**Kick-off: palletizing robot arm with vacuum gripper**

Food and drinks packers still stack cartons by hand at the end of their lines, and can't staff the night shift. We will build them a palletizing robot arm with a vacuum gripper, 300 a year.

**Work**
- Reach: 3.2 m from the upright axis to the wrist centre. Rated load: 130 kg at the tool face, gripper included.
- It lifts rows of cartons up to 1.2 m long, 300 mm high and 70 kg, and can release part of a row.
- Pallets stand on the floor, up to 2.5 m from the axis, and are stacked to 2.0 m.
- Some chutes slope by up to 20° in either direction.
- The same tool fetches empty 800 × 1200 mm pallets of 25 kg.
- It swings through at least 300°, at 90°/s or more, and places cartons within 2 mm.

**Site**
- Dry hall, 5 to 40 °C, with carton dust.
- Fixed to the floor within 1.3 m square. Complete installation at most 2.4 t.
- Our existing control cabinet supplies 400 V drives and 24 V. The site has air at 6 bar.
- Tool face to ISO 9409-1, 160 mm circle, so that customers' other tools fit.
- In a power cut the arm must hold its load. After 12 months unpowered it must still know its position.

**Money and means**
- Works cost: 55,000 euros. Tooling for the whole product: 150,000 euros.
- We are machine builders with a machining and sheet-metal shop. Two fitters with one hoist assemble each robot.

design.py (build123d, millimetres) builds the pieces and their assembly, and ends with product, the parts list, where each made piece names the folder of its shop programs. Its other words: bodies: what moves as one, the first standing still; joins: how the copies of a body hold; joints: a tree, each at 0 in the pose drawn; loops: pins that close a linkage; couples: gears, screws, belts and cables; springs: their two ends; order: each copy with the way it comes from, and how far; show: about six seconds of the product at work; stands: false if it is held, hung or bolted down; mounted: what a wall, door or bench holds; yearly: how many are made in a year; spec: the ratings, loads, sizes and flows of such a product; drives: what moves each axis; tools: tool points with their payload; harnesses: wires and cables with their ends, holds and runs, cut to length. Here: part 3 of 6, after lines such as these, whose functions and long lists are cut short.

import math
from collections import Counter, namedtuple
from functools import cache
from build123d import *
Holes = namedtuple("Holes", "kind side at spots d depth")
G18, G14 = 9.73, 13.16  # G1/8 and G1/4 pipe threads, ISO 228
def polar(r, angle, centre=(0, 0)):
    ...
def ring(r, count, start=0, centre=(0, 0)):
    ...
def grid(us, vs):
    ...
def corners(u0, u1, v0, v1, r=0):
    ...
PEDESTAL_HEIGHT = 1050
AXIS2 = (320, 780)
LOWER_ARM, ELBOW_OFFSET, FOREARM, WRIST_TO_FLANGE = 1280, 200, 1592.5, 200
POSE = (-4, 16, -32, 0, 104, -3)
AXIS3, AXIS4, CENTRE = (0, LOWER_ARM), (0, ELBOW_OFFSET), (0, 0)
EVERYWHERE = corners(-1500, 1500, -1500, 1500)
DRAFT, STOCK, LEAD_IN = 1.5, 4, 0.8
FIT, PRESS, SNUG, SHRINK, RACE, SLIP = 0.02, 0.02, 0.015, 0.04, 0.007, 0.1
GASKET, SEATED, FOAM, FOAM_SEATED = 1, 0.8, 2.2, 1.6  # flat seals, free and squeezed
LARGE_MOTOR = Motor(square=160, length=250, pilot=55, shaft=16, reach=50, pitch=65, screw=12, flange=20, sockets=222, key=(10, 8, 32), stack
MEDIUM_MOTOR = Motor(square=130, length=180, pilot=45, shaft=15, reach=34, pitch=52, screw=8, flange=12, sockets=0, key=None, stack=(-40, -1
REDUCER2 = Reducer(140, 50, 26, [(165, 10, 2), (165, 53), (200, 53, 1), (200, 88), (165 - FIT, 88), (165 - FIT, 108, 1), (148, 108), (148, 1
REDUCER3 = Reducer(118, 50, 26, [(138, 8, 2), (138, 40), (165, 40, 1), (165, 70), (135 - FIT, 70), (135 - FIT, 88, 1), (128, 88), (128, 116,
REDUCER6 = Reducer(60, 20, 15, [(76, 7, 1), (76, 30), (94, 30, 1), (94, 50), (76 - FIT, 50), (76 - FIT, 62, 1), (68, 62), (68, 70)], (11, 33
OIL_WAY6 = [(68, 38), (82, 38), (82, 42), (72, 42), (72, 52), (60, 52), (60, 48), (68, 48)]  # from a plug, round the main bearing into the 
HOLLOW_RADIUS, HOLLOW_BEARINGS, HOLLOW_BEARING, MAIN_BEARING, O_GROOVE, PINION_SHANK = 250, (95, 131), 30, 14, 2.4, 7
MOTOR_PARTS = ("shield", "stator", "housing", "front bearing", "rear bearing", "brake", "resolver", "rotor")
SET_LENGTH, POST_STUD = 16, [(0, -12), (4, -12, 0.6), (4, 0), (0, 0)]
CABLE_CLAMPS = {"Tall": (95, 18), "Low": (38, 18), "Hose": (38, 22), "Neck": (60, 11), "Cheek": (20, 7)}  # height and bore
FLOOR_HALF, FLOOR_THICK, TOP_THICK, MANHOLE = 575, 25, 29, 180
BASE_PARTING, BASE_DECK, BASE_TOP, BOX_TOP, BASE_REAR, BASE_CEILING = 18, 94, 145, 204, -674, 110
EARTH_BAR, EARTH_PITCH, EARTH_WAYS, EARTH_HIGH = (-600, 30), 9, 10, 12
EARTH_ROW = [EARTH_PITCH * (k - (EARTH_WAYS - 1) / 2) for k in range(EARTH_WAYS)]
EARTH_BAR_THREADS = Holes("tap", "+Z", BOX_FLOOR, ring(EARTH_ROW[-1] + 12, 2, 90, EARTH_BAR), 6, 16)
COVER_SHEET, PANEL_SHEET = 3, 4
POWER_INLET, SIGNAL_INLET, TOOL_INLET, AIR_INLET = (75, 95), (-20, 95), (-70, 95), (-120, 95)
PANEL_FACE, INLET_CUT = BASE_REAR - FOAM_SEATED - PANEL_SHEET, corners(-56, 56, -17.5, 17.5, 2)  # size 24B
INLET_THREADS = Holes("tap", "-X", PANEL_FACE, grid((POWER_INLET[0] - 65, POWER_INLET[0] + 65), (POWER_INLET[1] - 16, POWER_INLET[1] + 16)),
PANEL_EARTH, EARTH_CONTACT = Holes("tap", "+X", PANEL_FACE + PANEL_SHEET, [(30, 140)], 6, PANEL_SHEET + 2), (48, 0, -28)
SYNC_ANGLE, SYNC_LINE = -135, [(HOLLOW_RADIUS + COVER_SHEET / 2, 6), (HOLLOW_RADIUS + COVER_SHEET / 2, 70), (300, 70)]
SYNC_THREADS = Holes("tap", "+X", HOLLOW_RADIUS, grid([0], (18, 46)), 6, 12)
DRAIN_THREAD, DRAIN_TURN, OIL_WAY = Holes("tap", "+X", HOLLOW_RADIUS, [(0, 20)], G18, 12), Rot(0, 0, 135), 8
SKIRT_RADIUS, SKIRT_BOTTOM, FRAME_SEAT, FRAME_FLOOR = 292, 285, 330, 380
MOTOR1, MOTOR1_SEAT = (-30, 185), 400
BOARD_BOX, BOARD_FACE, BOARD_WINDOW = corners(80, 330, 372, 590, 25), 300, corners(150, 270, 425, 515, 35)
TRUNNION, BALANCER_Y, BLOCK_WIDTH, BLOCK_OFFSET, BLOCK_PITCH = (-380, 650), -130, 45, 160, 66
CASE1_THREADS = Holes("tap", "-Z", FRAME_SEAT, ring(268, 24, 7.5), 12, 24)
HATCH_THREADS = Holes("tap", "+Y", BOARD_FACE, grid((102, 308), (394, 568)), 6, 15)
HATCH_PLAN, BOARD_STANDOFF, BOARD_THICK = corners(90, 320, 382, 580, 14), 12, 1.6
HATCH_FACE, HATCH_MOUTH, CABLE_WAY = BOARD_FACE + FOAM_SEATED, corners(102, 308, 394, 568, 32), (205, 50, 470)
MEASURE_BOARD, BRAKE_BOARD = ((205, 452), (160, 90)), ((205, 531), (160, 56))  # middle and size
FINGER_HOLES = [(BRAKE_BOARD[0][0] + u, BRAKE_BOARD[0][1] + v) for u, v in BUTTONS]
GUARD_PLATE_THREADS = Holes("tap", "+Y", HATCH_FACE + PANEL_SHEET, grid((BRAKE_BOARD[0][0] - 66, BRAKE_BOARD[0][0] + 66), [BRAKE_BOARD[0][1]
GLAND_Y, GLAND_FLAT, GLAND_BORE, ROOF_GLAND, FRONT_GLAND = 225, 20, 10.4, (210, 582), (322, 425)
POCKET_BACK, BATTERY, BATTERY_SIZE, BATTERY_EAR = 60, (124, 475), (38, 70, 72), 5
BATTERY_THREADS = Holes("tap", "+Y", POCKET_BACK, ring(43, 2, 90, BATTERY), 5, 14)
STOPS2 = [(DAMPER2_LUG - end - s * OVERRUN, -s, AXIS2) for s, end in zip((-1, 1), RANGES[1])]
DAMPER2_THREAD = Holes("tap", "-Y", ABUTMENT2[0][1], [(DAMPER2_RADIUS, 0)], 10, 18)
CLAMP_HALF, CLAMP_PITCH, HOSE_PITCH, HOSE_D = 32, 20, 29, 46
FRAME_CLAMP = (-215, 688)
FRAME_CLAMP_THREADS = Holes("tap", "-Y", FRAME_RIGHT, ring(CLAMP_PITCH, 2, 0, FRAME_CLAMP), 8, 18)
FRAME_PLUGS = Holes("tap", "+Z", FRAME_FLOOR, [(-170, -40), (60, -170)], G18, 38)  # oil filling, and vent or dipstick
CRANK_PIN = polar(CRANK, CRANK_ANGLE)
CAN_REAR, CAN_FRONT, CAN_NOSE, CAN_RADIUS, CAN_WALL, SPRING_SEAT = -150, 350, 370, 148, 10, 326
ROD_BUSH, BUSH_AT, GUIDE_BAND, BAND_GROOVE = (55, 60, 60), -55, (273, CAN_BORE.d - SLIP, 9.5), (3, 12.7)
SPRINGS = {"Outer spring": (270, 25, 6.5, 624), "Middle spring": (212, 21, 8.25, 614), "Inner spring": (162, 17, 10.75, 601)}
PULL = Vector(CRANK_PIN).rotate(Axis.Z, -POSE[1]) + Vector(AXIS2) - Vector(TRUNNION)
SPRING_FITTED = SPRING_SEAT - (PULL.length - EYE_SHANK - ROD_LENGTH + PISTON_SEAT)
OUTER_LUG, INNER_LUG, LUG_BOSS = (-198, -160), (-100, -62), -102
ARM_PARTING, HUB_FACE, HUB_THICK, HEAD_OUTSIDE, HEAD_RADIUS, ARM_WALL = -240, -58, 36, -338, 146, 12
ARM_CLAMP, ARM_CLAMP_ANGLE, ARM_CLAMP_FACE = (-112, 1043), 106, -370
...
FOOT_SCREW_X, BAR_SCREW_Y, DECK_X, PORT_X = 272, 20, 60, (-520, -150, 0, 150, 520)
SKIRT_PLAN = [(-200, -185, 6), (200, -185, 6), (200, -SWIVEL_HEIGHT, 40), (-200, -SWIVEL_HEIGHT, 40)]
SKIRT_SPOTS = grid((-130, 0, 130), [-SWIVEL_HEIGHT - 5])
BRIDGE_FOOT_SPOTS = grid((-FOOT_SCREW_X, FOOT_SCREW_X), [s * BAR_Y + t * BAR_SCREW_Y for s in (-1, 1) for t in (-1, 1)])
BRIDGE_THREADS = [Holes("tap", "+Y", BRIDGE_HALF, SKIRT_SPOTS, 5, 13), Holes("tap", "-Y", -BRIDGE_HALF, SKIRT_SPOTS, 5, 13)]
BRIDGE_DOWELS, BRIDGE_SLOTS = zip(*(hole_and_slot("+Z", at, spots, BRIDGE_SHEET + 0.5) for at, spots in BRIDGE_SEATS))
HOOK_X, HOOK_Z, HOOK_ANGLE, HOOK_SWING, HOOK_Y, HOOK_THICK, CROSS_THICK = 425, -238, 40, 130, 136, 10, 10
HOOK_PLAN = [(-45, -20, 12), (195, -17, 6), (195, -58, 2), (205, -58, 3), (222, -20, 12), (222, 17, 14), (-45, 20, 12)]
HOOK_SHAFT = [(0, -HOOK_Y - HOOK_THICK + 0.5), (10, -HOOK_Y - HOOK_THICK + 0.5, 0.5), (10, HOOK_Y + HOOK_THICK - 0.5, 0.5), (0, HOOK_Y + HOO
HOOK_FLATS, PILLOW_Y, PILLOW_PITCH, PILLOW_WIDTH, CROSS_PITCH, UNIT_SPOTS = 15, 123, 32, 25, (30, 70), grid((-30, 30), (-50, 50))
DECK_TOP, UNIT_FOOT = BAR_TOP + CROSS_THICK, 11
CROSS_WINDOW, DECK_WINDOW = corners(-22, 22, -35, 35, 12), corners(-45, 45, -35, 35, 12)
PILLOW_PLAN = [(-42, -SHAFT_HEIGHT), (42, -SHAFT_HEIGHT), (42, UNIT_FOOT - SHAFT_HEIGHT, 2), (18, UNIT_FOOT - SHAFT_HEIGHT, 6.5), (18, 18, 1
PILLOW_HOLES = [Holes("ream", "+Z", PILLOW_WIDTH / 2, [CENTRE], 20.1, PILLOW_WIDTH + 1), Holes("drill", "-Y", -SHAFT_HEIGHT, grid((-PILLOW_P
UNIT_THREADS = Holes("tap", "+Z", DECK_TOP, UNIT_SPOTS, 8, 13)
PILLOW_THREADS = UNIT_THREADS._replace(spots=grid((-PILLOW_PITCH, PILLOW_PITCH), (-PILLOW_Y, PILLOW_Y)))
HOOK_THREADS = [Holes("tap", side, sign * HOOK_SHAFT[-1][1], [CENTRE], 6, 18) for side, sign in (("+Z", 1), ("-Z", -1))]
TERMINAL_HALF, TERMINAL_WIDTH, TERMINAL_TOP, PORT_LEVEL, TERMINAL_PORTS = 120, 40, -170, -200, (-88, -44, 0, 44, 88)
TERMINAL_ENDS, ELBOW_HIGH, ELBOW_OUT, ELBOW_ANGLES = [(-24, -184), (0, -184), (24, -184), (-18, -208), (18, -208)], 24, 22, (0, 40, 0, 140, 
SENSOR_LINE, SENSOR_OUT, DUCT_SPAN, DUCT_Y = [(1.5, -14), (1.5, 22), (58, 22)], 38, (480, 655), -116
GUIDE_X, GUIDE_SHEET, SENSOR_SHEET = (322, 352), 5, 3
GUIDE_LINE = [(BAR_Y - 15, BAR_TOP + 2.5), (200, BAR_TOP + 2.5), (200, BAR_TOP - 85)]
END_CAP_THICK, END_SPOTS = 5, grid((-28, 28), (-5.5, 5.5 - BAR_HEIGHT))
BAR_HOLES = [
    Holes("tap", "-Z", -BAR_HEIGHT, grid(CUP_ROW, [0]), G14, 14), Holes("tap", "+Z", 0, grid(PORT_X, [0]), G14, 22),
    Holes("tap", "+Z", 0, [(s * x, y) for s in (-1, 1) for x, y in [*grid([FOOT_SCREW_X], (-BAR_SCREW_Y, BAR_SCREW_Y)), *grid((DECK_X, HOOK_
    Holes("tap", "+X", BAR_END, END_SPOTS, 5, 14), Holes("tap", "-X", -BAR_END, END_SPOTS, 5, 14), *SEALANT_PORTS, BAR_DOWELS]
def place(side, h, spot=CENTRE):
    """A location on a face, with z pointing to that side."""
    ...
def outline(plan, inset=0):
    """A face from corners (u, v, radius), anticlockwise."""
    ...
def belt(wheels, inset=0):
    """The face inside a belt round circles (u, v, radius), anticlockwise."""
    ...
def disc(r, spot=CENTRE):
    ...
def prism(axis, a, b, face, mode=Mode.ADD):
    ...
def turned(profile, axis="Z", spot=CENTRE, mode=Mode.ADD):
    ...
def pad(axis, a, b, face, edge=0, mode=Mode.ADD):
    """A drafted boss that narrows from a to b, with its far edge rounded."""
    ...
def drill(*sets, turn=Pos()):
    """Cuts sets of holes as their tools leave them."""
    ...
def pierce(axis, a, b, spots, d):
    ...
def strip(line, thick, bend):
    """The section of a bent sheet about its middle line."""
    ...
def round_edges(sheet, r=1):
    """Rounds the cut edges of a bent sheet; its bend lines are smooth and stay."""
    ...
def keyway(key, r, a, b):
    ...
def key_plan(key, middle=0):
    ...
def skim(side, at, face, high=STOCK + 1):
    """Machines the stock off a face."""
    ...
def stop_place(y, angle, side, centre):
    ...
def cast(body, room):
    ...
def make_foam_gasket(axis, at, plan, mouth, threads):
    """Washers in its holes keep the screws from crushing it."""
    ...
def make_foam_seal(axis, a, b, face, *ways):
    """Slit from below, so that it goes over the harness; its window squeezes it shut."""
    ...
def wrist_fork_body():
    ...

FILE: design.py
@cache
def wrist_fork_room():
    with BuildPart() as room:
        prism("Z", -150, 150, outline(corners(FORK_CROTCH, 180, -FORK_GAP, FORK_GAP, 10)))
        prism("Y", FORK_GAP - 16, FORK_GAP, belt([(*IDLER, 18), (FORK_CROTCH - 5, 0, 18)]), Mode.SUBTRACT)
        prism("Y", -130, FORK_GAP, outline(corners(-388, FORK_CROTCH - 10, -90, 90, 45)))
        prism("Y", -FORK_GAP, FORK_GAP, outline(corners(-386, FORK_CROTCH - 11, -103, 103, 45)))
        prism("Y", 0, 130, Pos(*MOTOR5) * outline(corners(-68, 68, -68, 68, 10)))
        prism("X", WRIST_REAR - 10, -370, disc(NECK_BORE))
        prism("Y", FORK_FLOOR + STOCK, FORK_LEFT + 10, belt(LEFT_SIDE, FORK_RIM + STOCK))
        prism("Y", 0, 130, disc(76))
        prism("Y", -130, 0, disc(50))
        prism("Y", -130, FORK_RIGHT + 8, outline(corners(-260, -85, -80, 80, 30)))
    return room.part


def make_wrist_fork():
    with BuildPart() as fork:
        cast(wrist_fork_body, wrist_fork_room)
        skim("+Y", FORK_LEFT, outline(EVERYWHERE))
        skim("-Y", FORK_RIGHT, outline(EVERYWHERE))
        skim("-X", WRIST_REAR, outline(EVERYWHERE))
        skim("+Y", FORK_FLOOR, belt(LEFT_SIDE, FORK_RIM), 30)
        drill(*FORK_HOLES)
        drill(NECK_POST, turn=NECK_TURN)
    return fork.part


def make_motor_plate():
    span = ("Y", FORK_FLOOR, FORK_FLOOR + MOTOR_PLATE_THICK)
    with BuildPart() as plate:
        prism(*span, outline(MOTOR_PLATE))
        drill(*MOTOR_PLATE_HOLES)
    return plate.part


def make_wrist_gasket():
    span = ("Y", FORK_LEFT, FORK_LEFT + GASKET)
    with BuildPart() as gasket:
        prism(*span, belt(LEFT_SIDE, 1) - belt(LEFT_SIDE, FORK_RIM + 2))
        pierce(*span, LEFT_THREADS.spots, 6.6)
    return gasket.part


def make_cable_gasket():
    span = ("Y", FORK_RIGHT - GASKET, FORK_RIGHT)
    with BuildPart() as gasket:
        prism(*span, belt(RIGHT_SIDE, 1) - belt(RIGHT_SIDE, 22))
        pierce(*span, RIGHT_THREADS.spots, 6.6)
    return gasket.part


def make_cap_gasket():
    span = ("X", TILT_REAR - GASKET, TILT_REAR)
    with BuildPart() as gasket:
        prism(*span, outline(CAP_PLAN) - outline(corners(-55, 55, -55, 55, 14)))
        pierce(*span, CAP_THREADS.spots, 6.6)
    return gasket.part


def make_neck_seal():
    return make_foam_seal("X", *NECK_SEAL, disc(NECK_BORE + 5), (*CENTRE, CABLE_CLAMPS["Neck"][1]))


@cache
def wrist_gear_cover_body():
    with BuildPart() as body:
        pad("Y", FORK_LEFT - STOCK, LEFT_COVER_TOP, belt(LEFT_SIDE), 18)
    return body.part


@cache
def wrist_gear_cover_room():
    with BuildPart() as room:
        pad("Y", FORK_LEFT - 2 * STOCK, LEFT_COVER_TOP - 7, belt(LEFT_SIDE, FORK_RIM + 1), 4)
        pierce("Y", FORK_LEFT - 2 * STOCK, LEFT_COVER_TOP, LEFT_THREADS.spots, 24)
    return room.part


def make_wrist_gear_cover():
    with BuildPart() as cover:
        cast(wrist_gear_cover_body, wrist_gear_cover_room)
        skim("-Y", FORK_LEFT, outline(EVERYWHERE))
        drill(*LEFT_COVER_HOLES)
    return cover.part


@cache
def wrist_cable_cover_body():
    with BuildPart() as body:
        pad("Y", FORK_RIGHT + STOCK, RIGHT_COVER_TOP, belt(RIGHT_SIDE), 22)
        turned([(0, 140), (104, 140), (104, 158), (72, 170), (66, 175), (0, 177)], "-Y")
    return body.part


@cache
def wrist_cable_cover_room():
    with BuildPart() as room:
        pad("Y", FORK_RIGHT + 2 * STOCK, RIGHT_COVER_TOP + 8, belt(RIGHT_SIDE, 22), 6)
        turned([(0, 130), (100, 130), (100, 152), (64, 168), (0, 170)], "-Y")
    return room.part


def make_wrist_cable_cover():
    with BuildPart() as cover:
        cast(wrist_cable_cover_body, wrist_cable_cover_room)
        skim("+Y", FORK_RIGHT, outline(EVERYWHERE))
        drill(*RIGHT_COVER_HOLES)
    return cover.part


@cache
def wrist_guard_body():
    with BuildPart() as body:
        pad("Y", GUARD_RIM, GUARD_TOP, outline(GUARD_PLAN), 48)
        split(bisect_by=Plane((GUARD_END, GUARD_RIM), z_dir=polar(1, -SHUT_OFF)), keep=Keep.BOTTOM)
        for spot in GUARD_THREADS.spots:
            pad("Y", GUARD_TOP, RIGHT_COVER_TOP, disc(3.7, spot), mode=Mode.SUBTRACT)
    return body.part


@cache
def wrist_guard_room():
    with BuildPart() as room:
        pad("Y", GUARD_RIM + 1, GUARD_TOP + GUARD_WALL, outline(GUARD_PLAN, GUARD_WALL), 48 - GUARD_WALL)
        prism("X", -420, NOTCH_END, outline(GUARD_NOTCH))
        for spot in GUARD_THREADS.spots:
            pad("Y", GUARD_TOP + 1, RIGHT_COVER_TOP, disc(7, spot), mode=Mode.SUBTRACT)
        fillet([edge for root in room.faces().sort_by(Axis.Y)[0].inner_wires() for edge in root.edges()], GUARD_WALL / 4)
    return room.part


def make_wrist_guard():
    """Keeps the hose off the wrist's edges."""
    with BuildPart() as guard:
        cast(wrist_guard_body, wrist_guard_room)
    return guard.part


@cache
def tilt_housing_body():
    with BuildPart() as body:
        pad("X", TILT_FRONT + STOCK, 84, disc(95), 3)
        pad("X", 90, TILT_REAR - STOCK, outline(corners(-81, 81, -82, 82, 52)))
        for s in (-1, 1):
            pad("X", 90, -62, outline(corners(*sorted((s * 50, s * 81)), -44, 44, 5)))
    return body.part


@cache
def tilt_housing_room():
    with BuildPart() as room:
        prism("X", TILT_REAR - 10, TILT_FRONT, outline(corners(-54, 52, -54, 54, 14)))
        prism("X", 80, TILT_FRONT + 10, disc(72))
    return room.part


def make_tilt_housing():
    with BuildPart() as housing:
        cast(tilt_housing_body, tilt_housing_room)
        skim("+X", TILT_FRONT, outline(EVERYWHERE))
        skim("-X", TILT_REAR, outline(EVERYWHERE))
        for side, at in (("+Y", TILT_SIDE), ("-Y", -TILT_SIDE)):
            skim(side, at, outline(corners(-120, 83, -120, 120)), 10)
        drill(*TILT_HOLES)
    return housing.part


@cache
def motor_cap_body():
    with BuildPart() as body:
        pad("X", TILT_REAR + STOCK, TILT_CAP, outline(CAP_PLAN), 26)
    return body.part


@cache
def motor_cap_room():
    with BuildPart() as room:
        pad("X", TILT_REAR + 2 * STOCK, TILT_CAP + 7, outline(CAP_PLAN, 7), 19)
        for y, z in CAP_THREADS.spots:
            prism("X", TILT_CAP, TILT_REAR + 2 * STOCK, belt([(y, z, 8), (y, 1.2 * z, 8)]), Mode.SUBTRACT)
    return room.part


def make_motor_cap():
    with BuildPart() as cap:
        cast(motor_cap_body, motor_cap_room)
        skim("+X", TILT_REAR, outline(EVERYWHERE))
        drill(*CAP_HOLES)
    return cap.part


def make_pivot_sleeve():
    with BuildPart() as sleeve:
        turned(PIVOT_SLEEVE)
        drill(PIVOT_HOLES)
    return sleeve.part


def make_tool_flange():
    with BuildPart() as flange:
        turned(TOOL_FLANGE)
        drill(*FLANGE_HOLES, FLANGE_GAUGE)
    return flange.part


# ================================================================ gripper
@cache
def bridge_blank():
    with BuildPart() as bridge:
        prism("Y", -BRIDGE_HALF, BRIDGE_HALF, strip(BRIDGE_LINE, BRIDGE_SHEET, BRIDGE_BEND))
        prism("X", -BRIDGE_FOOT, BRIDGE_FOOT, outline(corners(-95, 95, -220, -165, 20)), Mode.SUBTRACT)
        pierce("Z", BAR_TOP, 0, SWIVEL_THREADS.spots, 11)
        pierce("Z", BAR_TOP, 0, BRIDGE_FOOT_SPOTS, 10)
    return bridge.part


def make_bridge():
    with BuildPart() as bridge:
        add(bridge_blank())
        drill(*BRIDGE_THREADS, *BRIDGE_DOWELS, *BRIDGE_SLOTS)
    return bridge.part


def make_bridge_cover():
    with BuildPart() as cover:
        prism("Y", BRIDGE_HALF, BRIDGE_HALF + COVER_SHEET, outline(SKIRT_PLAN))
        pierce("Y", BRIDGE_HALF, BRIDGE_HALF + COVER_SHEET, SKIRT_SPOTS, 5.5)
    return cover.part


def make_vacuum_bar():
    with BuildPart() as bar:
        prism("X", -BAR_END, BAR_END, outline(BAR_SECTION))
        prism("X", -BAR_END, BAR_END, outline(BAR_ROOM), Mode.SUBTRACT)
        drill(*BAR_HOLES)
    return bar.part


def make_pallet_hook():
    with BuildPart() as hook:
        with BuildSketch():
            add(outline(HOOK_PLAN))
            with BuildSketch(mode=Mode.SUBTRACT):
                Circle(10.1)
                Rectangle(30, HOOK_FLATS + 0.1, mode=Mode.INTERSECT)
        extrude(amount=HOOK_THICK)
    return hook.part


def make_hook_shaft():
    with BuildPart() as shaft:
        turned(HOOK_SHAFT)
        for y, z in grid((-1, 1), (-1, 1)):
            prism("Z", z * HOOK_Y, z * (HOOK_Y + HOOK_THICK), outline(corners(-12, 12, *sorted((y * HOOK_FLATS / 2, y * 12)))), Mode.SUBTRACT)
        prism("Y", 10 - 0.6 * HOOK_KEY[1], 12, key_plan(HOOK_KEY), Mode.SUBTRACT)
        drill(*HOOK_THREADS)
    return shaft.part


def make_pillow_block():
    with BuildPart() as block:
        prism("Z", -PILLOW_WIDTH / 2, PILLOW_WIDTH / 2, outline(PILLOW_PLAN))
        drill(*PILLOW_HOLES)
    return block.part


def make_cross_plate():
    with BuildPart() as plate:
        prism("Z", BAR_TOP, DECK_TOP, outline(corners(-45, 45, 1 - HOOK_Y, HOOK_Y - 1, 4)) - outline(CROSS_WINDOW))
        pierce("Z", BAR_TOP, DECK_TOP, grid(*((-p, p) for p in CROSS_PITCH)), 10)
        drill(UNIT_THREADS, PILLOW_THREADS)
    return plate.part


def make_deck_plate():
    with BuildPart() as plate:
        prism("Z", BAR_TOP, DECK_TOP, outline(corners(-DECK_X - 16, DECK_X + 16, -86, 86, 6)) - outline(DECK_WINDOW))
        pierce("Z", BAR_TOP, DECK_TOP, grid([0], (-BAR_Y, BAR_Y)), 40)
        pierce("Z", BAR_TOP, DECK_TOP, grid((-DECK_X, DECK_X), (-CROSS_PITCH[1], CROSS_PITCH[1])), 10)
        drill(UNIT_THREADS)
    return plate.part


def make_partition():
    wide, deep = PARTITION_GROOVE
    with BuildPart() as partition:
        prism("X", -PARTITION_THICK / 2, PARTITION_THICK / 2, outline(BAR_ROOM, PARTITION_GAP))
        prism("X", -wide / 2, wide / 2, outline(BAR_ROOM) - outline(BAR_ROOM, PARTITION_GAP + deep), Mode.SUBTRACT)
        drill(PARTITION_THREAD)
    return partition.part


def make_end_cap(thick=END_CAP_THICK):
    with BuildPart() as cap:
        prism("X", 0, thick, outline(BAR_SECTION, -2))
        pierce("X", 0, thick, END_SPOTS, 5.5)
    return cap.part


def make_end_gasket():
    return make_end_cap(GASKET)


def make_side_guide():
    middle = sum(GUIDE_X) / 2
    with BuildPart() as guide:
        prism("X", -110, 110, strip(GUIDE_LINE, GUIDE_SHEET, GUIDE_SHEET))
        for s in (-1, 1):
            prism("Y", 0, 210, outline(corners(*sorted((s * 28, s * 130)), BAR_TOP - 20, 0, 4)), Mode.SUBTRACT)
        pierce("Z", BAR_TOP, 0, grid([x - middle for x in GUIDE_X], [BAR_Y]), 9)
    return guide.part


def make_sensor_bracket():
    with BuildPart() as bracket:
        prism("Y", -38, 38, strip(SENSOR_LINE, SENSOR_SHEET, SENSOR_SHEET))
        pierce("X", 0, SENSOR_SHEET, END_SPOTS[::2], 5.5)
        pierce("Z", 0, 30, [(SENSOR_OUT, 0)], 18.5)
    return bracket.part


# ================================================================ hose package
def make_elbow_bracket():
    with BuildPart() as bracket:
        prism("Z", 260, 338, strip(ELBOW_LINE, ELBOW_SHEET, 1.5 * ELBOW_SHEET))
        pierce("Y", ELBOW_BOSS_FACE - ELBOW_SHEET, ELBOW_BOSS_FACE, ELBOW_BOSS_THREADS.spots, 9)
        drill(ELBOW_CLAMP_THREADS)
    return bracket.part


def make_hose_rail():
    with BuildPart() as rail:
        prism("X", *RAIL_SPAN, strip(RAIL_LINE, RAIL_SHEET, RAIL_SHEET))
        for s in (-1, 1):
            prism("Z", -1, 50, outline(corners(HOOP_AT - 50, 400, *sorted((s * 48, s * 90)), 3)), Mode.SUBTRACT)
        round_edges(rail)
        pierce("Z", 0, RAIL_SHEET, [(x, y - RAIL_Y) for x, y in RAIL_THREADS.spots], 9)
        pierce("Z", 0, RAIL_SHEET, TRACK_THREADS.spots, 6.6)
        prism("Z", 0, RAIL_SHEET, belt([(RAIL_SPAN[1] - 24, y, 4) for y in (-8, 8)]), Mode.SUBTRACT)  # for a cable tie
        drill(RAIL_TAPS)
    return rail.part


def make_hose_hoop():
    with BuildPart() as hoop:
        prism("X", -HOOP_WIDTH / 2, HOOP_WIDTH / 2, strip(HOOP_LINE, HOOP_SHEET, HOOP_BEND))
        round_edges(hoop)
        pierce("Z", 0, HOOP_SHEET, HOOP_SPOTS, 6.6)
    return hoop.part


def make_box_carrier():
    span = ("Y", HOUSING_LEFT, HOUSING_LEFT + CARRIER_THICK)
    with BuildPart() as carrier:
        prism("Z", -300, 100, strip(CARRIER_LINE, CARRIER_THICK, 1.5 * CARRIER_THICK))
        prism("Y", 0, 400, outline(CARRIER_PLAN), Mode.INTERSECT)
        round_edges(carrier)
        pierce(*span, CARRIER_THREADS.spots, 9)
        pierce(*span, JUNCTION_THREADS.spots, 6.6)
        drill(Holes("drill", "+Y", 0, LEAD_CLAMP_THREADS.spots, 6.6, CARRIER_THICK + 1), turn=LEAD_SEAT)
    return carrier.part


def collar_plan():
    with BuildSketch() as plan:
        Circle(COLLAR_RADIUS)
        add(outline(corners(-TAB_HALF, TAB_HALF, COLLAR_TAB, 0, 6)))
        fillet(plan.vertices().filter_by_position(Axis.Y, -100, -80), 11)
    return plan.sketch.face()


def make_flange_collar():
    with BuildPart() as collar:
        prism("Z", *COLLAR_SPAN, collar_plan())
        skim("+Z", TAB_TOP, disc(180) - disc(COLLAR_RADIUS), 40)
        drill(COLLAR_BORE, COLLAR_THREADS, *COLLAR_HOLES)
    return collar.part


def make_hose_arm():
    with BuildPart() as arm:
        prism("X", -56, 56, strip(HOSE_ARM_LINE, HOSE_ARM_SHEET, 1.5 * HOSE_ARM_SHEET))
        for s in (-1, 1):
            prism("Y", -240, -100, outline(corners(*sorted((s * TAB_HALF, s * 80)), 0, HOLDER_LEVEL - 20, 5)), Mode.SUBTRACT)
        prism("Z", 0, 40, outline(corners(-10.5, 10.5, -125, -90, 2)), Mode.SUBTRACT)
        pierce("Z", 0, 40, COLLAR_THREADS.spots, 9)
        drill(HOSE_ARM_THREADS)
    return arm.part


# ================================================================ boards and their hatch
def board_spots(board, middle=CENTRE):
    (x, y), (long, wide) = middle, board[1]
    return grid((x + 5 - long / 2, x, x + long / 2 - 5), (y + 5 - wide / 2, y + wide / 2 - 5))


def make_board_hatch():
    span = ("Y", HATCH_FACE, HATCH_FACE + PANEL_SHEET)
    with BuildPart() as hatch:
        prism(*span, outline(HATCH_PLAN))
        pierce(*span, HATCH_THREADS.spots, 6.6)
        pierce(*span, [spot for board in (MEASURE_BOARD, BRAKE_BOARD) for spot in board_spots(board, board[0])], 4.2)
        pierce(*span, FINGER_HOLES, 11)
        drill(GUARD_PLATE_THREADS)
    return hatch.part


def make_hatch_gasket():
    return make_foam_gasket("Y", BOARD_FACE, HATCH_PLAN, HATCH_MOUTH, HATCH_THREADS)


def make_cable_seal():
    x, y, z = CABLE_WAY
    return make_foam_seal("Y", y - 6, y + 6, outline(BOARD_WINDOW, -4), (x, z, CABLE_CLAMPS["Tall"][1]))


def make_button_guard():
    span = ("Y", GUARD_PLATE_THREADS.at, GUARD_PLATE_THREADS.at + COVER_SHEET)
    with BuildPart() as guard:
        prism(*span, belt([(*spot, 14) for spot in GUARD_PLATE_THREADS.spots]))
        pierce(*span, GUARD_PLATE_THREADS.spots, 4.5)
        pierce(*span, FINGER_HOLES, 15)
    return guard.part


def make_measurement_board(board=MEASURE_BOARD):
    with BuildPart() as bare:
        Box(*board[1], BOARD_THICK, align=(Align.CENTER, Align.CENTER, Align.MIN))
        pierce("Z", 0, BOARD_THICK, board_spots(board), 3.2)
    return bare.part


def make_brake_board():
    return make_measurement_board(BRAKE_BOARD)


def make_outer_spring(name="Outer spring"):
    outside, wire, _, _ = SPRINGS[name]
    return make_ring(outside - 2 * wire, outside, SPRING_FITTED)


def make_middle_spring():
    return make_outer_spring("Middle spring")


def make_inner_spring():
    return make_outer_spring("Inner spring")


def make_hose_spring():
    outside, wire, _, _ = HOSE_SPRING
    return make_ring(outside - 2 * wire, outside, HOSE_SPRING_FITTED)


# ================================================================ bought units
def make_round(profile, *holes):
    with BuildPart() as piece:
        turned(profile)
        if holes:
            drill(*holes)
    return piece.part


def make_ring(bore, outside, width, start=0):
    return make_round([(bore / 2, start), (outside / 2, start), (outside / 2, start + width), (bore / 2, start + width)])


def make_bearing(bore, outside, width, split=0, outer_width=0):
    """Inner and outer ring; a narrower outer ring lies in the middle."""
    split, outer_width = split or bore + 0.45 * (outside - bore), outer_width or width
    return make_ring(bore, split - 0.1, width), make_ring(split, outside, outer_width, (width - outer_width) / 2)


def make_lip_seal(bore, outside, width):
    r, big = bore / 2, outside / 2
    return make_round([(r + 2, 0), (big, 0, 0.5), (big, width), (big - 1.5, width), (big - 1.5, 2), (r + 3, 2), (r + 2, width - 1), (r - 0.3, width - 2), (r - 0.3, width - 3)])


def make_o_ring(seat):
    """Cord 3, squeezed by a fifth in a bore of that radius."""
    with BuildPart() as o_ring:
        Torus(seat - O_GROOVE + 1.5, 1.5)
    return o_ring.part


def make_motor_ring(motor):
    """Cord 2, squeezed by a fifth under the motor's flange."""
    with BuildPart() as o_ring:
        Torus(motor.pilot + 4, 1)
    return o_ring.part


def key_seat(motor):
    return Pos(motor.shaft, 0, motor.reach - 2 - motor.key[2] / 2)


def motor_threads(motor, at):
    return Holes("tap", "+Z", at, grid(*[(-motor.pitch, motor.pitch)] * 2), motor.screw, 2 * motor.screw)


def motor_sockets(motor):
    """The mouths of the power and the resolver socket."""
    if not motor.sockets:
        return [place("-Z", -motor.length - 4, (0, v)) for v in (-20, 20)]
    apart, high = (22, 8) if motor is LARGE_MOTOR else (10.5, 4)
    return [place("+X", motor.square / 2 + high, (u, -motor.sockets)) for u in (-apart, apart)]


def make_motor(motor):
    """An AC servomotor: front shield, stator, rear housing, two bearings, brake, resolver and rotor."""
    half, flute, length = motor.square / 2, motor.pitch - 0.75 * motor.screw - 1.5, motor.length
    (front, rear), gap, race = motor.stack, motor.gap, 2 * motor.shaft
    section = [(*tuple(Vector(u, v).rotate(Axis.Z, a))[:2], r) for a in (0, 90, 180, 270) for u, v, r in ((half, flute, 5), (flute, flute, motor.screw * 0.75), (flute, half, 5))]
    with BuildPart() as shield:
        prism("Z", -motor.flange, 0, outline(corners(-half, half, -half, half, 14)))
        prism("Z", front, 0, outline(section))
        turned([(0, 0), (motor.pilot - FIT, 0), (motor.pilot - FIT, 5, 1), (0, 5)])
        turned([(0, front), (race, front), (race, -8), (motor.shaft + 0.3, -8), (motor.shaft + 0.3, 5), (0, 5)], mode=Mode.SUBTRACT)
        add(make_ring(2 * motor.pilot + 5.2, 2 * motor.pilot + 10.8, 1.6, -1.6), mode=Mode.SUBTRACT)
        pierce("Z", -motor.flange, 0, motor_threads(motor, 0).spots, motor.screw * 1.125)
    with BuildPart() as stator:
        prism("Z", rear, front, outline(section, 1.5))
        pierce("Z", rear, front, [CENTRE], 2 * gap)
    with BuildPart() as housing:
        prism("Z", -length, rear, outline(section))
        fillet(housing.edges().group_by(Axis.Z)[0], 4)
        turned([(0, 6 - length), (gap, 6 - length), (gap, rear - 14), (race, rear - 14), (race, rear), (0, rear)], mode=Mode.SUBTRACT)
        for mouth, d in zip(motor_sockets(motor), (26 if motor is LARGE_MOTOR else 20, 15)):
            with Locations(mouth):
                Cylinder(d / 2, 9, align=(Align.CENTER, Align.CENTER, Align.MAX))
                Cylinder(d / 2 - 2, 6, mode=Mode.SUBTRACT)
    bearings = [make_ring(2 * motor.shaft + 0.05, 2 * race, 12, z) for z in (-20, rear - 14)]
    brake = make_ring(2 * motor.shaft + 1, 2 * gap, round(0.18 * length), rear - 16 - round(0.18 * length))
    resolver = make_ring(2 * motor.shaft + 1, 2 * gap, 12, 8 - length)
    nose = [(0, motor.reach)] if motor.key else [(PINION_SHANK, motor.reach), (PINION_SHANK, motor.reach - 30), (0, motor.reach - 30)]
    with BuildPart() as rotor:
        turned([(0, 8 - length), (motor.shaft, 8 - length), (motor.shaft, rear + 1), (gap - 1, rear + 1), (gap - 1, front - 1), (motor.shaft, front - 1), (motor.shaft, motor.reach, 1), *nose])
        if motor.key:
            prism("X", motor.shaft - 0.6 * motor.key[1], motor.shaft, key_plan(motor.key, key_seat(motor).position.Z), Mode.SUBTRACT)
    return dict(zip(MOTOR_PARTS, (shield.part, stator.part, housing.part, *bearings, brake, resolver, rotor.part)))


def grooved(r, heights, deep, wide=MAIN_BEARING):
    """The seats of a reducer's main bearings."""
    return [p for z in heights for p in ((r, z), (r + deep, z), (r + deep, z + wide), (r, z + wide))]

def make_reducer(unit, motor, case_holes, carrier_holes):
    """A cycloidal reducer, its output face on z = 0: case, carrier, input shaft and a main bearing."""
    r, back, spigot = unit.carrier, unit.case[-1][1], 10 if unit.spigot > 40 else 5
    end = unit.bearings[1] + MAIN_BEARING + 3 if motor else back
    wall = [(motor.pilot, back), (motor.pilot, back - 6), (unit.shaft + 1, back - 6), (unit.shaft + 1, end + 1), (r + 1, end + 1)] if motor else [(r + 1, back)]
    with BuildPart() as case:
        turned([(r + 1, unit.case[0][1]), *unit.case, *wall, *grooved(r + 1, unit.bearings, 6)[::-1]])
        add(make_ring(2 * (unit.o_ring[0] - O_GROOVE), 2 * unit.o_ring[0] + 2, 4, unit.o_ring[1] - 2), mode=Mode.SUBTRACT)
        pierce("Z", 0, back, case_holes.spots, case_holes.d * 1.125)
        if motor:
            drill(motor_threads(motor, back), *oil_threads(unit))
        if unit is REDUCER6:
            for s in (-1, 1):
                prism("X", -2, 2, outline([(s * u, z) for u, z in OIL_WAY6[::s]]), Mode.SUBTRACT)
    carrier = make_round([(0, -spigot), (unit.spigot - FIT, -spigot, 1), (unit.spigot - FIT, 0), (r, 0, 1), *grooved(r, unit.bearings, -6), (r, end), (unit.shaft + 0.05, end), (unit.shaft + 0.05, 40), (unit.shaft + 5.5, 40), (unit.shaft + 5.5, 24), (0, 24)], *carrier_holes)
    with BuildPart() as shaft:
        if motor:
            turned([(0, 24.1), (unit.shaft + 5, 24.1), (unit.shaft + 5, 39.9), (unit.shaft, 39.9), (unit.shaft, back - 7), (motor.shaft + FIT, back - 7, 0.5), (motor.shaft + FIT, back - motor.reach - 1), (0, back - motor.reach - 1)])
            keyway(motor.key, motor.shaft, back - motor.reach - 1, back)
        else:
            shoulder = WRIST_GEARS + INPUT_GEAR[0][1] - TILT_SIDE
            turned([(0, 24.1), (unit.shaft + 5, 24.1), (unit.shaft + 5, 39.9), (unit.shaft, 39.9), (unit.shaft, shoulder), (INPUT_SEAT + SNUG, shoulder), (INPUT_SEAT + SNUG, INPUT_THREAD.at, 0.5), (0, INPUT_THREAD.at)])
            prism("X", INPUT_SEAT - 0.6 * INPUT_KEY[1], unit.shaft, key_plan(INPUT_KEY, shoulder + 14), Mode.SUBTRACT)
            drill(INPUT_THREAD)
    return dict(case=case.part, carrier=carrier, input=shaft.part, bearing=make_ring(2 * r - 11.9, 2 * r + 14, MAIN_BEARING - 0.1, 0.05))


def oil_threads(unit):
    """Filling and draining holes: in the back of the large reducers, and in the rim of the small one's flange."""
    if unit is REDUCER6:
        return [Holes("tap", side, sign * unit.case[2][0], [(0, 40)], G18, 10) for side, sign in (("+Y", 1), ("-Y", -1))]
    r, z = unit.case[-3][:2]
    return [Holes("tap", "+Z", z, ring(r - 10, 2, 90), G18, 12)]


def make_hollow_reducer():
    """Axis 1; the carrier stands on z = 0, and the input pinion drives a centre gear."""
    r, deep, neck, step, seat, motor = 190, 14.5, 160, 165, FRAME_SEAT - BASE_TOP, MOTOR1_SEAT - BASE_TOP
    with BuildPart() as carrier:
        turned([(70, -8), (100 - FIT, -8, 1), (100 - FIT, 0), (HOLLOW_RADIUS, 0, 2), (HOLLOW_RADIUS, 91, 2), (r, 91), *grooved(r, HOLLOW_BEARINGS, -deep, HOLLOW_BEARING),
                (r, step), (neck, step), (neck, seat), (75, seat), (75, seat + 45, 2), (70, seat + 45)])
        drill(CARRIER_TAPS[1])
        drill(SYNC_THREADS, turn=Rot(0, 0, SYNC_ANGLE))
        sump, low = r - deep - 2, DRAIN_THREAD.spots[0][1]
        drill(DRAIN_THREAD, turn=DRAIN_TURN)
        drill(DRAIN_THREAD._replace(kind="drill", d=OIL_WAY, depth=HOLLOW_RADIUS - sump), turn=DRAIN_TURN)
        drill(Holes("drill", "+Z", step, [(sump, 0)], OIL_WAY + 2, step - low + OIL_WAY), turn=DRAIN_TURN)
    with BuildPart() as case:
        turned([(r + 1, 92), (230, 92, 2), (230, seat - 30), (280, seat - 30, 1), (280, seat), (215 - FIT, seat), (215 - FIT, seat + 15, 1), (76, seat + 15), (76, seat + 1),
                (neck + 1, seat + 1), (neck + 1, step + 1), (r + 1, step + 1), *grooved(r + 1, HOLLOW_BEARINGS, deep, HOLLOW_BEARING)[::-1]])
        add(make_ring(2 * (215 - O_GROOVE), 432, 4, seat + 5), mode=Mode.SUBTRACT)
        pierce("Z", seat - 30, seat, CASE1_THREADS.spots, 13.5)
        pierce("Z", step, seat + 15, FRAME_PLUGS.spots, OIL_WAY)
        pierce("Z", seat - 14, seat + 15, [MOTOR1], 43)
        pierce("Z", seat - 14.1, seat - 5.9, [MOTOR1], 49)
    reach = motor - LARGE_MOTOR.reach - 1
    with BuildPart() as pinion:
        turned([(0, seat - 14), (24, seat - 14), (24, seat - 6), (21, seat - 6), (21, seat + 16), (24, seat + 16), (24, motor - 10), (LARGE_MOTOR.shaft + FIT, motor - 10, 0.5), (LARGE_MOTOR.shaft + FIT, reach), (0, reach)])
        keyway(LARGE_MOTOR.key, LARGE_MOTOR.shaft, reach, motor)
    return dict(case=case.part, carrier=carrier.part, input=pinion.part, bearing=make_ring(2 * (r - deep) + 0.1, 2 * (r + 1 + deep), HOLLOW_BEARING - 0.1, 0.05))


def hexagon(across):
    return outline(ring(across / math.sqrt(3), 6))


@cache
def make_screw(size):
    standard, (d, length) = size.split()[0], map(int, size.split("M")[1].split("x"))
    head = {3: 5.5, 4: 7, 5: 8.5, 6: 10, 8: 13, 10: 16}.get(d, 1.5 * d)
    with BuildPart() as screw:
        shank = [(0, -length), (d / 2, -length, min(0.6, 0.12 * d)), (d / 2, 0)]
        if standard == "ISO4017":
            turned([*shank, (0.6 * head, 0), (0.6 * head, 0.5 * d), (0.48 * head, 0.625 * d), (0, 0.625 * d)])
            prism("Z", -length, d, hexagon(head), Mode.INTERSECT)
        elif standard == "ISO7380":
            turned([*shank, (head / 2 + 0.25, 0), (head / 2 + 0.25, 0.1 * d), (0.4 * head, 0.36 * d), (0.4 * d, 0.55 * d), (0, 0.55 * d)])
            prism("Z", 0.15 * d, d, hexagon(0.62 * d), Mode.SUBTRACT)
        else:
            turned([*shank, (head / 2, 0), (head / 2, d, d / 10), (0, d)])
            prism("Z", 0.45 * d, d, hexagon(0.8 * d), Mode.SUBTRACT)
    return screw.part


def make_set_screw(d=8):
    with BuildPart() as screw:
        turned([(0, -SET_LENGTH), (d / 2, -SET_LENGTH, 0.6), (d / 2, 0), (0, 0)])
        prism("Z", -6, 0, hexagon(d / 2), Mode.SUBTRACT)
    return screw.part


def make_circlip(groove, wide, eye):
    r, thick = groove[0] / 2, math.floor(groove[1])
    lugs = [polar(r - eye - 1.25, a) for a in (-20, 20)]
    gap = lugs[1][1] - 0.7 * eye
    with BuildPart() as clip:
        prism("Z", 0, thick, disc(r) - disc(r - 0.72 * wide, (0.28 * wide, 0)) - outline(corners(0, 2 * r, -gap, gap)))
        for lug in lugs:
            prism("Z", 0, thick, disc(eye + 1, lug))
        pierce("Z", 0, thick, lugs, eye)
    return clip.part


def make_guide_band():
    """A strip that is wrapped into the piston's groove; its ends leave a gap."""
    with BuildPart() as band:
        add(make_ring(*GUIDE_BAND))
        prism("Z", 0, GUIDE_BAND[2], outline(corners(-4, 4, 0, CAN_RADIUS)), Mode.SUBTRACT)
    return band.part


def make_grease_nipple():
    with BuildPart() as nipple:
        turned([(0, -5.5), (3, -5.5, 0.6), (3, 3), (2.2, 6), (3.25, 7.5), (2.2, 10), (0, 10)])
        prism("Z", 0, 3, hexagon(7))
    return nipple.part


def make_nut(d, across, high):
    with BuildPart() as nut:
        prism("Z", 0, high, hexagon(across))
        pierce("Z", 0, high, [CENTRE], d)
    return nut.part


def make_lock_nut(d, outside, high):
    with BuildPart() as nut:
        turned([(d / 2, 0), (outside / 2, 0, 1), (outside / 2, high, 6), (d / 2, high)])
        with PolarLocations(outside / 2, 4):
            Box(8, 10, 50, mode=Mode.SUBTRACT)
    return nut.part


def make_anchor():
    """The part of an M20 floor anchor that stands above the concrete, with washer and nut."""
    with BuildPart() as anchor:
        turned([(0, -FLOOR_THICK), (10, -FLOOR_THICK), (10, 0), (22, 0), (22, 4), (10, 4), (10, 34, 2), (0, 34)])
        prism("Z", 4, 22, hexagon(30))
    return anchor.part


def make_key(key):
    with BuildPart() as piece:
        prism("X", -0.6 * key[1], 0.4 * key[1], key_plan(key))
    return piece.part


def make_dowel(d, length):
    return make_round([(0, 0), (d / 2, 0, d / 10), (d / 2, length, d / 10), (0, length)])


def make_diamond_pin(size):
    """Its head stands on z = 0, and bears along y only."""
    (head, high), (shank, deep), land = size
    flank = [(land / 2, -head / 2), (land / 2 + head / 2 * math.tan(math.radians(30)), 0), (land / 2, head / 2)]
    with BuildPart() as pin:
        turned([(0, 0), (head / 2 - RACE, 0), (head / 2 - RACE, high, head / 8), (0, high)])
        prism("Z", 0, high, outline([(s * x, s * y) for s in (1, -1) for x, y in flank]), Mode.INTERSECT)
        turned([(0, -deep), (shank / 2 + RACE, -deep, LEAD_IN), (shank / 2 + RACE, 0), (0, 0)])
    return pin.part


def clamp_ring(high, bore, aside=0, slope=0):
    """The middle of a clamp's ring; the cable runs along its x."""
    return Pos(0, aside, high) * Rot(0, -slope, 0)


def make_side_clamp(high, bore, aside, slope):
    """A rubber-lined ring that is bolted to the side of a hexagon stem."""
    with BuildPart() as clamp:
        turned(POST_STUD)
        prism("Z", 0, high + 8, hexagon(13))
        prism("Y", 0, aside, disc(3.5, (0, high)))
        prism("Y", -10, -6.5, Pos(0, high) * hexagon(10))
        with Locations(clamp_ring(high, bore, aside, slope) * Rot(0, 90, 0)):
            Cylinder(bore / 2 + 4, 20)
            Cylinder(bore / 2, 20, mode=Mode.SUBTRACT)
    return clamp.part


def make_cable_clamp(high, bore):
    """A rubber-lined ring on a hexagon stem; the cable runs along x."""
    with BuildPart() as clamp:
        turned(POST_STUD)
        prism("Z", 0, high, hexagon(13))
        prism("X", -10, 10, disc(bore / 2 + 4, (0, high)))
        pierce("X", -10, 10, [(0, high)], bore)
    return clamp.part


def make_oil_plug():
    with BuildPart() as plug:
        turned([(0, -6), (G18 / 2, -6, 0.6), (G18 / 2, 2), (0, 2)])
        prism("Z", -2, 2, hexagon(5), Mode.SUBTRACT)
    return plug.part


def make_gland():
    """Its seal has a hole for each lead, and is drawn shut round the bundle as a whole"""
    with BuildPart() as gland:
        turned([(0, -10), (12.5, -10, 0.8), (12.5, 0), (13, 0), (13, 22, 4), (0, 22)])
        for span in ((0, 5), (8, 17)):
            prism("Z", *span, hexagon(29))
        pierce("Z", -10, 22, [CENTRE], GLAND_BORE)
    return gland.part


def make_battery_pack():
    wide, long, high = BATTERY_SIZE
    ears = [(0, z - BATTERY[1]) for _, z in BATTERY_THREADS.spots]
    with BuildPart() as pack:
        prism("Y", -long / 2, long / 2, outline([(-wide / 2, 0), (wide / 2, 0), (wide / 2, high, 17), (-wide / 2, high, 17)]))
        prism("Z", 0, BATTERY_EAR, belt([(*ear, 8) for ear in ears]))
        pierce("Z", 0, BATTERY_EAR, ears, 5.5)
    return pack.part


def make_button_cap():
    return make_round([(0, -6.7), (2, -6.7), (2, -5.5), (6.7, -5.5, 0.7), (6.7, -PANEL_SHEET), (6.2, -PANEL_SHEET), (6.2, 0), (7, 0), (7, 2.5, 1), (0, 2.5)])


def make_damper():
    return make_round([(0, -14), (5, -14, 0.6), (5, 0), (25, 0), (25, 20, 3), (0, 20)])


def make_power_inlet():
    with BuildPart() as inlet:
        prism("Z", 0, 5, outline(corners(-70, 70, -22, 22, 4)))
        prism("Z", 5, 29, outline(INLET_CUT, -3))
        prism("Z", 12, 29, outline(INLET_CUT, 0.5), Mode.SUBTRACT)
        prism("Z", -20, 0, outline(INLET_CUT, 0.5))
        prism("Z", EARTH_CONTACT[2], -20, Pos(EARTH_CONTACT[:2]) * outline(corners(-5, 5, -6, 6, 1)))  # terminal of the leading earth contact
        pierce("Z", 0, 5, [(y - POWER_INLET[0], z - POWER_INLET[1]) for y, z in INLET_THREADS.spots], 4.5)
    return inlet.part


def make_earth_bar():
    """A tunnel and a clamping screw for each wire."""
    half, end = EARTH_HIGH / 2, EARTH_ROW[-1] + 20
    with BuildPart() as bar:
        prism("Z", 0, EARTH_HIGH, outline(corners(-half, half, -end, end)))
        pierce("X", -3, half, grid(EARTH_ROW, [half]), 5)
        pierce("Z", 0, EARTH_HIGH, [(0, y - EARTH_BAR[1]) for _, y in EARTH_BAR_THREADS.spots], 6.6)
        for y in EARTH_ROW:
            prism("Z", EARTH_HIGH, EARTH_HIGH + 3, disc(3.5, (0, y)))
    return bar.part


def make_bulkhead(mouth, bore):
    return make_round([(bore / 2, -18), (10, -18, 1), (10, 0), (14, 0), (14, 4), (11.5, 4), (11.5, 24, 1), (mouth / 2, 24), (mouth / 2, 6), (bore / 2, 6)])


def make_twin_clamp_half():
    """Split on z = 0; the hoses run along x."""
    with BuildPart() as half:
        prism("X", -34, 34, outline([(-60, 0), (60, 0), (60, CLAMP_HALF, 14), (-60, CLAMP_HALF, 14)]))
        pierce("X", -34, 34, ring(HOSE_PITCH, 2), HOSE_D)
        drill(Holes("spot", "+Z", CLAMP_HALF, ring(CLAMP_PITCH, 2), 14, 8), Holes("drill", "+Z", CLAMP_HALF, ring(CLAMP_PITCH, 2), 9, CLAMP_HALF))
    return half.part


def make_holder_half(high, bore, flare, screw, sunk):
    end = HOLDER_END
    with BuildPart() as half:
        prism("X", -end, end, outline([(-56, 0), (56, 0), (56, high, 12), (-56, high, 12)]))
        turned([(0, -end), (bore / 2 + flare, -end), (bore / 2, 3 * flare - end), (bore / 2, end - 3 * flare), (bore / 2 + flare, end), (0, end)], "X", mode=Mode.SUBTRACT)
        drill(Holes("spot", "+Z", high, ring(HOLDER_PITCH, 2, 90), 1.75 * screw, sunk), Holes("drill", "+Z", high, ring(HOLDER_PITCH, 2, 90), screw + 1, high))
    return half.part


def make_retractor():
    """A track with a stop at each end, and the slider that clamps the conduit."""
    rear, front = SLIDER_AT - SLIDER_END, SLIDER_AT + SLIDER_END + SLIDER_STROKE
    with BuildPart() as track:
        prism("X", rear, front, outline(TRACK_SECTION))
        for x in (rear - 10, front):
            prism("X", x, x + 10, outline(corners(-10, 10, 0, 20)))
        drill(TRACK_THREADS)
    with BuildPart() as slider:
        prism("X", -SLIDER_END, SLIDER_END, belt([(0, GUIDE_HALF, LEAD_D / 2 + 13), (-20, 10, 4), (20, 10, 4)]))
        prism("X", -SLIDER_END, SLIDER_END, outline(TRACK_SECTION, -2 * FIT), Mode.SUBTRACT)
        pierce("X", -SLIDER_END, SLIDER_END, [(0, GUIDE_HALF)], LEAD_D)
    return track.part, slider.part


def make_junction_box():
    (x, z), (long, deep, high), y = JUNCTION, JUNCTION_SIZE, JUNCTION_THREADS.at
    plan = corners(x - long / 2, x + long / 2, z - high / 2, z + high / 2, 8)
    with BuildPart() as box:
        prism("Y", y, y + deep - 20, outline(plan))
        pad("Y", y + deep - 20, y + deep, outline(plan, -2), 4)
        prism("Y", y + 20, y + deep - 4, outline(plan, 4), Mode.SUBTRACT)
        with Locations(*(place(*port) for port in JUNCTION_PORTS)):
            Cylinder(12, 12, align=(Align.CENTER, Align.CENTER, Align.MAX))
        prism("Z", z - high / 2 - 6, z - high / 2, Pos(x, y + deep / 2) * hexagon(36))  # breather
        for spot in grid((x - long / 2 + 12, x + long / 2 - 12), (z - high / 2 + 12, z + high / 2 - 12)):  # the lid's screws
            prism("Y", y + deep, y + deep + 3, disc(4.5, spot))
        drill(JUNCTION_THREADS)
    return box.part


def make_lead_clamp():
    with BuildPart() as clamp:
        prism("X", -40, 40, belt([(LEAD_CLAMP_HIGH, 0, 41), (4, 28, 4), (4, -28, 4)]))
        pierce("X", -40, 40, [(LEAD_CLAMP_HIGH, 0)], HOSE_D)
        drill(LEAD_CLAMP_THREADS)
    return clamp.part


def make_swivel():
    """The core turns with the flange; the ring's post stands in a notch of the hose arm."""
    with BuildPart() as core:
        turned(SWIVEL)
        for spot in SWIVEL_OUTLETS[2]:
            prism("X", 56, SWIVEL_OUTLETS[1], disc(7.5, spot))
        drill(*SWIVEL_HOLES)
    with BuildPart() as outer:
        prism("Z", -78.8, -35.2, disc(69))
        prism("Z", -58, -36, outline(corners(-24, 24, SWIVEL_INLETS[1], -50, 3)))
        prism("Z", -36, COLLAR_SPAN[0] - 1, outline(SWIVEL_POST))
        pierce("Z", -79, -35, [CENTRE], 112.1)
    return core.part, outer.part


def make_cup():
    """A bellows cup on its G1/4 stem. A flow valve in the stem shuts on its seat while the cup is uncovered, so the rest of the zone holds."""
    return make_round([(3, 5), (2.5, 6), (2.5, 9), (G14 / 2, 9, 0.6), (G14 / 2, 0), (11, 0), (11, -4), (16, -5), (25, -10), (25, -13), (17, -17), (26.5, -25), (26.5, -27), (24, -27), (14, -17), (21, -11.5), (12, -8), (3, -8)])


def make_elbow_fitting():
    with BuildPart() as fitting:
        turned([(0, -9), (G14 / 2, -9, 0.6), (G14 / 2, 0), (7, 0), (7, ELBOW_HIGH + 8, 2), (0, ELBOW_HIGH + 8)])
        prism("Z", 0, 7, hexagon(17))
        prism("X", 0, ELBOW_OUT, disc(6.5, (0, ELBOW_HIGH)))
        pierce("Z", -9, ELBOW_HIGH, [CENTRE], 6)
        pierce("X", -4, ELBOW_OUT, [(0, ELBOW_HIGH)], 8)
    return fitting.part


def unit_foot():
    prism("Z", DECK_TOP, DECK_TOP + UNIT_FOOT, outline(corners(-40, 40, -59, 59, 5)))
    pierce("Z", DECK_TOP, DECK_TOP + UNIT_FOOT, UNIT_SPOTS, 9)


def make_ejector_terminal():
    with BuildPart() as terminal:
        prism("X", -TERMINAL_HALF, TERMINAL_HALF, outline(corners(-TERMINAL_WIDTH, TERMINAL_WIDTH, DECK_TOP + 9, TERMINAL_TOP, 5)))
        with Locations((0, 0, TERMINAL_TOP)), GridLocations(18, 0, 13, 1):
            Box(1.5, 100, 24, mode=Mode.SUBTRACT)
        for x in TERMINAL_PORTS:
            prism("Y", -TERMINAL_WIDTH - 8, TERMINAL_WIDTH + 8, disc(7, (x, PORT_LEVEL)))
        for spot in TERMINAL_ENDS:
            prism("X", -TERMINAL_HALF - 6, TERMINAL_HALF + 6, disc(7.5, spot))
        unit_foot()
    return terminal.part


def make_actuator():
    """A rack-and-pinion swing drive and its hollow, keyed pinion."""
    with BuildPart() as body:
        prism("X", -52, 52, outline(corners(-40, 40, DECK_TOP + 1, HOOK_Z + 34, 6)))
        pierce("Y", -40, 40, [(0, HOOK_Z)], 40)
        for y in (-18, 18):
            prism("X", -60, -52, disc(6, (y, HOOK_Z + 20)))
        unit_foot()
    with BuildPart() as pinion:
        turned([(10, -43), (22, -43), (22, -40.1), (19.97, -40.1), (19.97, 40.1), (22, 40.1), (22, 43), (10, 43)])
        keyway(HOOK_KEY, 10, -43, 43)
    return body.part, pinion.part


def make_regulator():
    with BuildPart() as regulator:
        prism("Z", 0, 10, outline(corners(-26, 26, -38, 12, 4)))
        pierce("Z", 0, 10, grid([x - sum(GUIDE_X) / 2 for x in GUIDE_X], [0]), 9)
        turned([(0, 5), (12, 5), (19, 40), (19, 95), (16, 95), (16, 130), (19, 130), (19, 165, 3), (0, 165)], spot=(0, -30))
        prism("X", -22, 22, outline(corners(-50, -10, 92, 128, 4)))
    return regulator.part


def make_sensor():
    with BuildPart() as sensor:
        turned([(0, -52), (9, -52, 1), (9, 12), (6, 12), (6, 16), (0, 16)])
        prism("Z", 0, 4, hexagon(24))
    return sensor.part


def make_duct():
    with BuildPart() as duct:
        for inset, mode in ((0, Mode.ADD), (1.5, Mode.SUBTRACT)):
            prism("X", 0, DUCT_SPAN[1] - DUCT_SPAN[0], outline(corners(-12.5, 12.5, 0, 25, 2), inset), mode)
    return duct.part


BASE = Pos(0, 0, PEDESTAL_HEIGHT)
FRAME = BASE * Rot(0, 0, POSE[0])
ARM = FRAME * Pos(AXIS2[0], 0, AXIS2[1]) * Rot(0, POSE[1], 0)
HOUSING = ARM * Pos(0, 0, LOWER_ARM) * Rot(0, POSE[2], 0)
FORE = HOUSING * Pos(0, 0, ELBOW_OFFSET) * Rot(POSE[3], 0, 0)
WRIST = FORE * Pos(FOREARM, 0, 0)
TILT = WRIST * Rot(0, POSE[4], 0)
FLANGE = TILT * Pos(WRIST_TO_FLANGE, 0, 0) * Rot(POSE[5], 0, 0)
TOOL = FLANGE * Rot(0, -90, 0)
NOSE = TILT * Pos(WRIST_TO_FLANGE, 0, 0) * Rot(0, -90, 0)
CAN = FRAME * Pos(TRUNNION[0], BALANCER_Y, TRUNNION[1]) * Rot(0, -math.degrees(math.atan2(PULL.Y, PULL.X)), 0)
EYE = CAN * Pos(PULL.length, 0, 0)
TUBE = FORE * place("+X", 0) * Rot(0, 0, -TUBE_TURN)
HOOKS = [TOOL * Rot(0, 0, a) * place("-Y", 0, (HOOK_X, HOOK_Z)) * Rot(0, 0, HOOK_ANGLE) for a in (0, 180)]
BARS = [TOOL * Pos(0, s * BAR_Y, BAR_TOP) * Rot(0, 0, 90 - 90 * s) for s in (1, -1)]
BAR_ENDS = [bar * Rot(0, 0, a) * Pos(BAR_END, 0, 0) for bar in BARS for a in (0, 180)]
SENSOR_BRACKETS = [end * Pos(SEATED + END_CAP_THICK, 0, 0) for end in BAR_ENDS[:2]]
SENSORS = [bracket * Pos(SENSOR_OUT, 0, SENSOR_LINE[-1][1] + SENSOR_SHEET / 2) for bracket in SENSOR_BRACKETS]
CROSSES = [TOOL * Rot(0, 0, a) * Pos(HOOK_X, 0, 0) for a in (0, 180)]
ELBOWS = [TOOL * Pos(x, s * BAR_Y, BAR_TOP) * Rot(0, 0, s * a) for s in (1, -1) for x, a in zip(PORT_X, ELBOW_ANGLES)]
REGULATOR = TOOL * Pos(sum(GUIDE_X) / 2, -BAR_Y, BAR_TOP)
RAIL = HOUSING * Pos(0, RAIL_Y, HOUSING_TOP)
TRACK = RAIL * Pos(0, 0, RAIL_SHEET)
SLIDER = TRACK * Pos(SLIDER_AT, 0, 0)
BLOCKS = [FRAME * place(side, BALANCER_Y + s * BLOCK_OFFSET, TRUNNION) for side, s in (("+Y", 1), ("-Y", -1))]
PIN = ARM * place("+Y", OUTER_LUG[0], CRANK_PIN)
BOARDS = [FRAME * place("-Y", HATCH_FACE + PANEL_SHEET - BOARD_STANDOFF, board[0]) for board in (MEASURE_BOARD, BRAKE_BOARD)]
BOARD_POSTS = [at * Pos(spot) for at, board in zip(BOARDS, (MEASURE_BOARD, BRAKE_BOARD)) for spot in board_spots(board)]
INLETS = [BASE * place("-X", PANEL_FACE, spot) for spot in (POWER_INLET, SIGNAL_INLET, TOOL_INLET, AIR_INLET)]
TWIN_CLAMPS = [link * place(holes.side, holes.at, spot) * Pos(0, 0, CLAMP_HALF) * Rot(0, 0, angle) for link, holes, spot, angle in (
    (FRAME, FRAME_CLAMP_THREADS, FRAME_CLAMP, 0), (ARM, ARM_CLAMP_THREADS, ARM_CLAMP, ARM_CLAMP_ANGLE), (HOUSING, ELBOW_CLAMP_THREADS, ELBOW_CLAMP, ELBOW_CLAMP_ANGLE))]
HOLDERS = [TRACK * Pos(GUIDE_AT, 0, GUIDE_HALF), NOSE * place("-Y", HOLDER_Y, (0, HOLDER_LEVEL)) * Rot(0, 0, 90)]


def meshed(gear, mate, mate_angle, toward):
    """The angle at which a gear's teeth stand in its mate's gaps; toward: from the mate to it."""
    return toward + 180 + 180 / gear.teeth + (toward - mate_angle) * mate.teeth / gear.teeth


LAY_TURN, IDLER_TURN = meshed(SHAFT_TEETH, MAIN_TEETH, -TUBE_TURN, LAY_ANGLE), meshed(WHEEL_TEETH, INPUT_TEETH, 0, 180)
LAY = HOUSING * place("+X", MAIN_GEAR_AT - 4, LAYSHAFT) * Rot(0, 0, LAY_TURN)
IDLE = WRIST * place("+Y", WRIST_GEARS, IDLER) * Rot(0, 0, IDLER_TURN)
INPUT = WRIST * place("+Y", WRIST_GEARS)
REDUCERS = {1: FRAME * Pos(0, 0, BASE_TOP), 2: FRAME * place("+Y", HUB_FACE, AXIS2), 3: HOUSING * place("+Y", ARM_PARTING), 5: WRIST * place("+Y", TILT_SIDE), 6: TILT * place("-X", CARRIER6_FACE)}
CARRIERS = {1: BASE * Pos(0, 0, BASE_TOP), 2: ARM * place("+Y", HUB_FACE), 3: ARM * place("+Y", ARM_PARTING, AXIS3), 5: TILT * place("+Y", TILT_SIDE), 6: FLANGE * place("-X", CARRIER6_FACE - WRIST_TO_FLANGE)}
MOTORS = [
    FRAME * place("-Z", MOTOR1_SEAT, MOTOR1), FRAME * place("-Y", HUB_FACE + REDUCER2.case[-1][1], AXIS2) * Rot(0, 0, -90), HOUSING * place("-Y", ARM_PARTING + REDUCER3.case[-1][1]) * Rot(0, 0, -90),
    HOUSING * place("+X", COVER_BACK, MOTOR4), WRIST * place("+Y", FORK_FLOOR, MOTOR5), TILT * place("+X", CARRIER6_FACE - REDUCER6.case[-1][1]) * Rot(0, 0, 180)]
MOTOR_RINGS = [at * Pos(0, 0, -0.6) for at in MOTORS]
PINIONS = [at * Pos(0, 0, MEDIUM_MOTOR.reach) * Rot(0, 0, meshed(*mesh)) for at, mesh in zip(MOTORS[3:], ((FINE_TEETH, LAY_TEETH, LAY_TURN, MOTOR4_ANGLE), (PINION_TEETH, WHEEL_TEETH, IDLER_TURN, 180)))]


def on(link, holes, grip=0):
    """Places over a set of holes, a grip away from their face."""
    return [link * place(holes.side, holes.at, spot) * Pos(0, 0, grip) for spot in holes.spots]


def over(link, side, h, spots):
    return [link * place(side, h, spot) for spot in spots]


OIL_PLUGS = [
    *on(FRAME, FRAME_PLUGS), *on(REDUCERS[2], *oil_threads(REDUCER2)), *on(REDUCERS[3], *oil_threads(REDUCER3)), *on(HOUSING, HOUSING_PLUGS), *on(WRIST, LEFT_PLUGS, SEATED),
    *on(CARRIERS[1] * DRAIN_TURN, DRAIN_THREAD), *(at for holes in oil_threads(REDUCER6) for at in on(REDUCERS[6], holes))]
ARM_SEATS = [at * Pos(0, 0, -ARM_WALL - 1.5) * Rot(180, 0, 90) for holes in ARM_POSTS for at in on(ARM, holes)]
DAMPERS = [*(at for stop in STOPS2 for at in on(FRAME * stop_place(-2, *stop), DAMPER2_THREAD)), *(at for stop in STOPS3 for at in on(HOUSING * stop_place(DAMPER3_Y, *stop), DAMPER3_THREAD))]
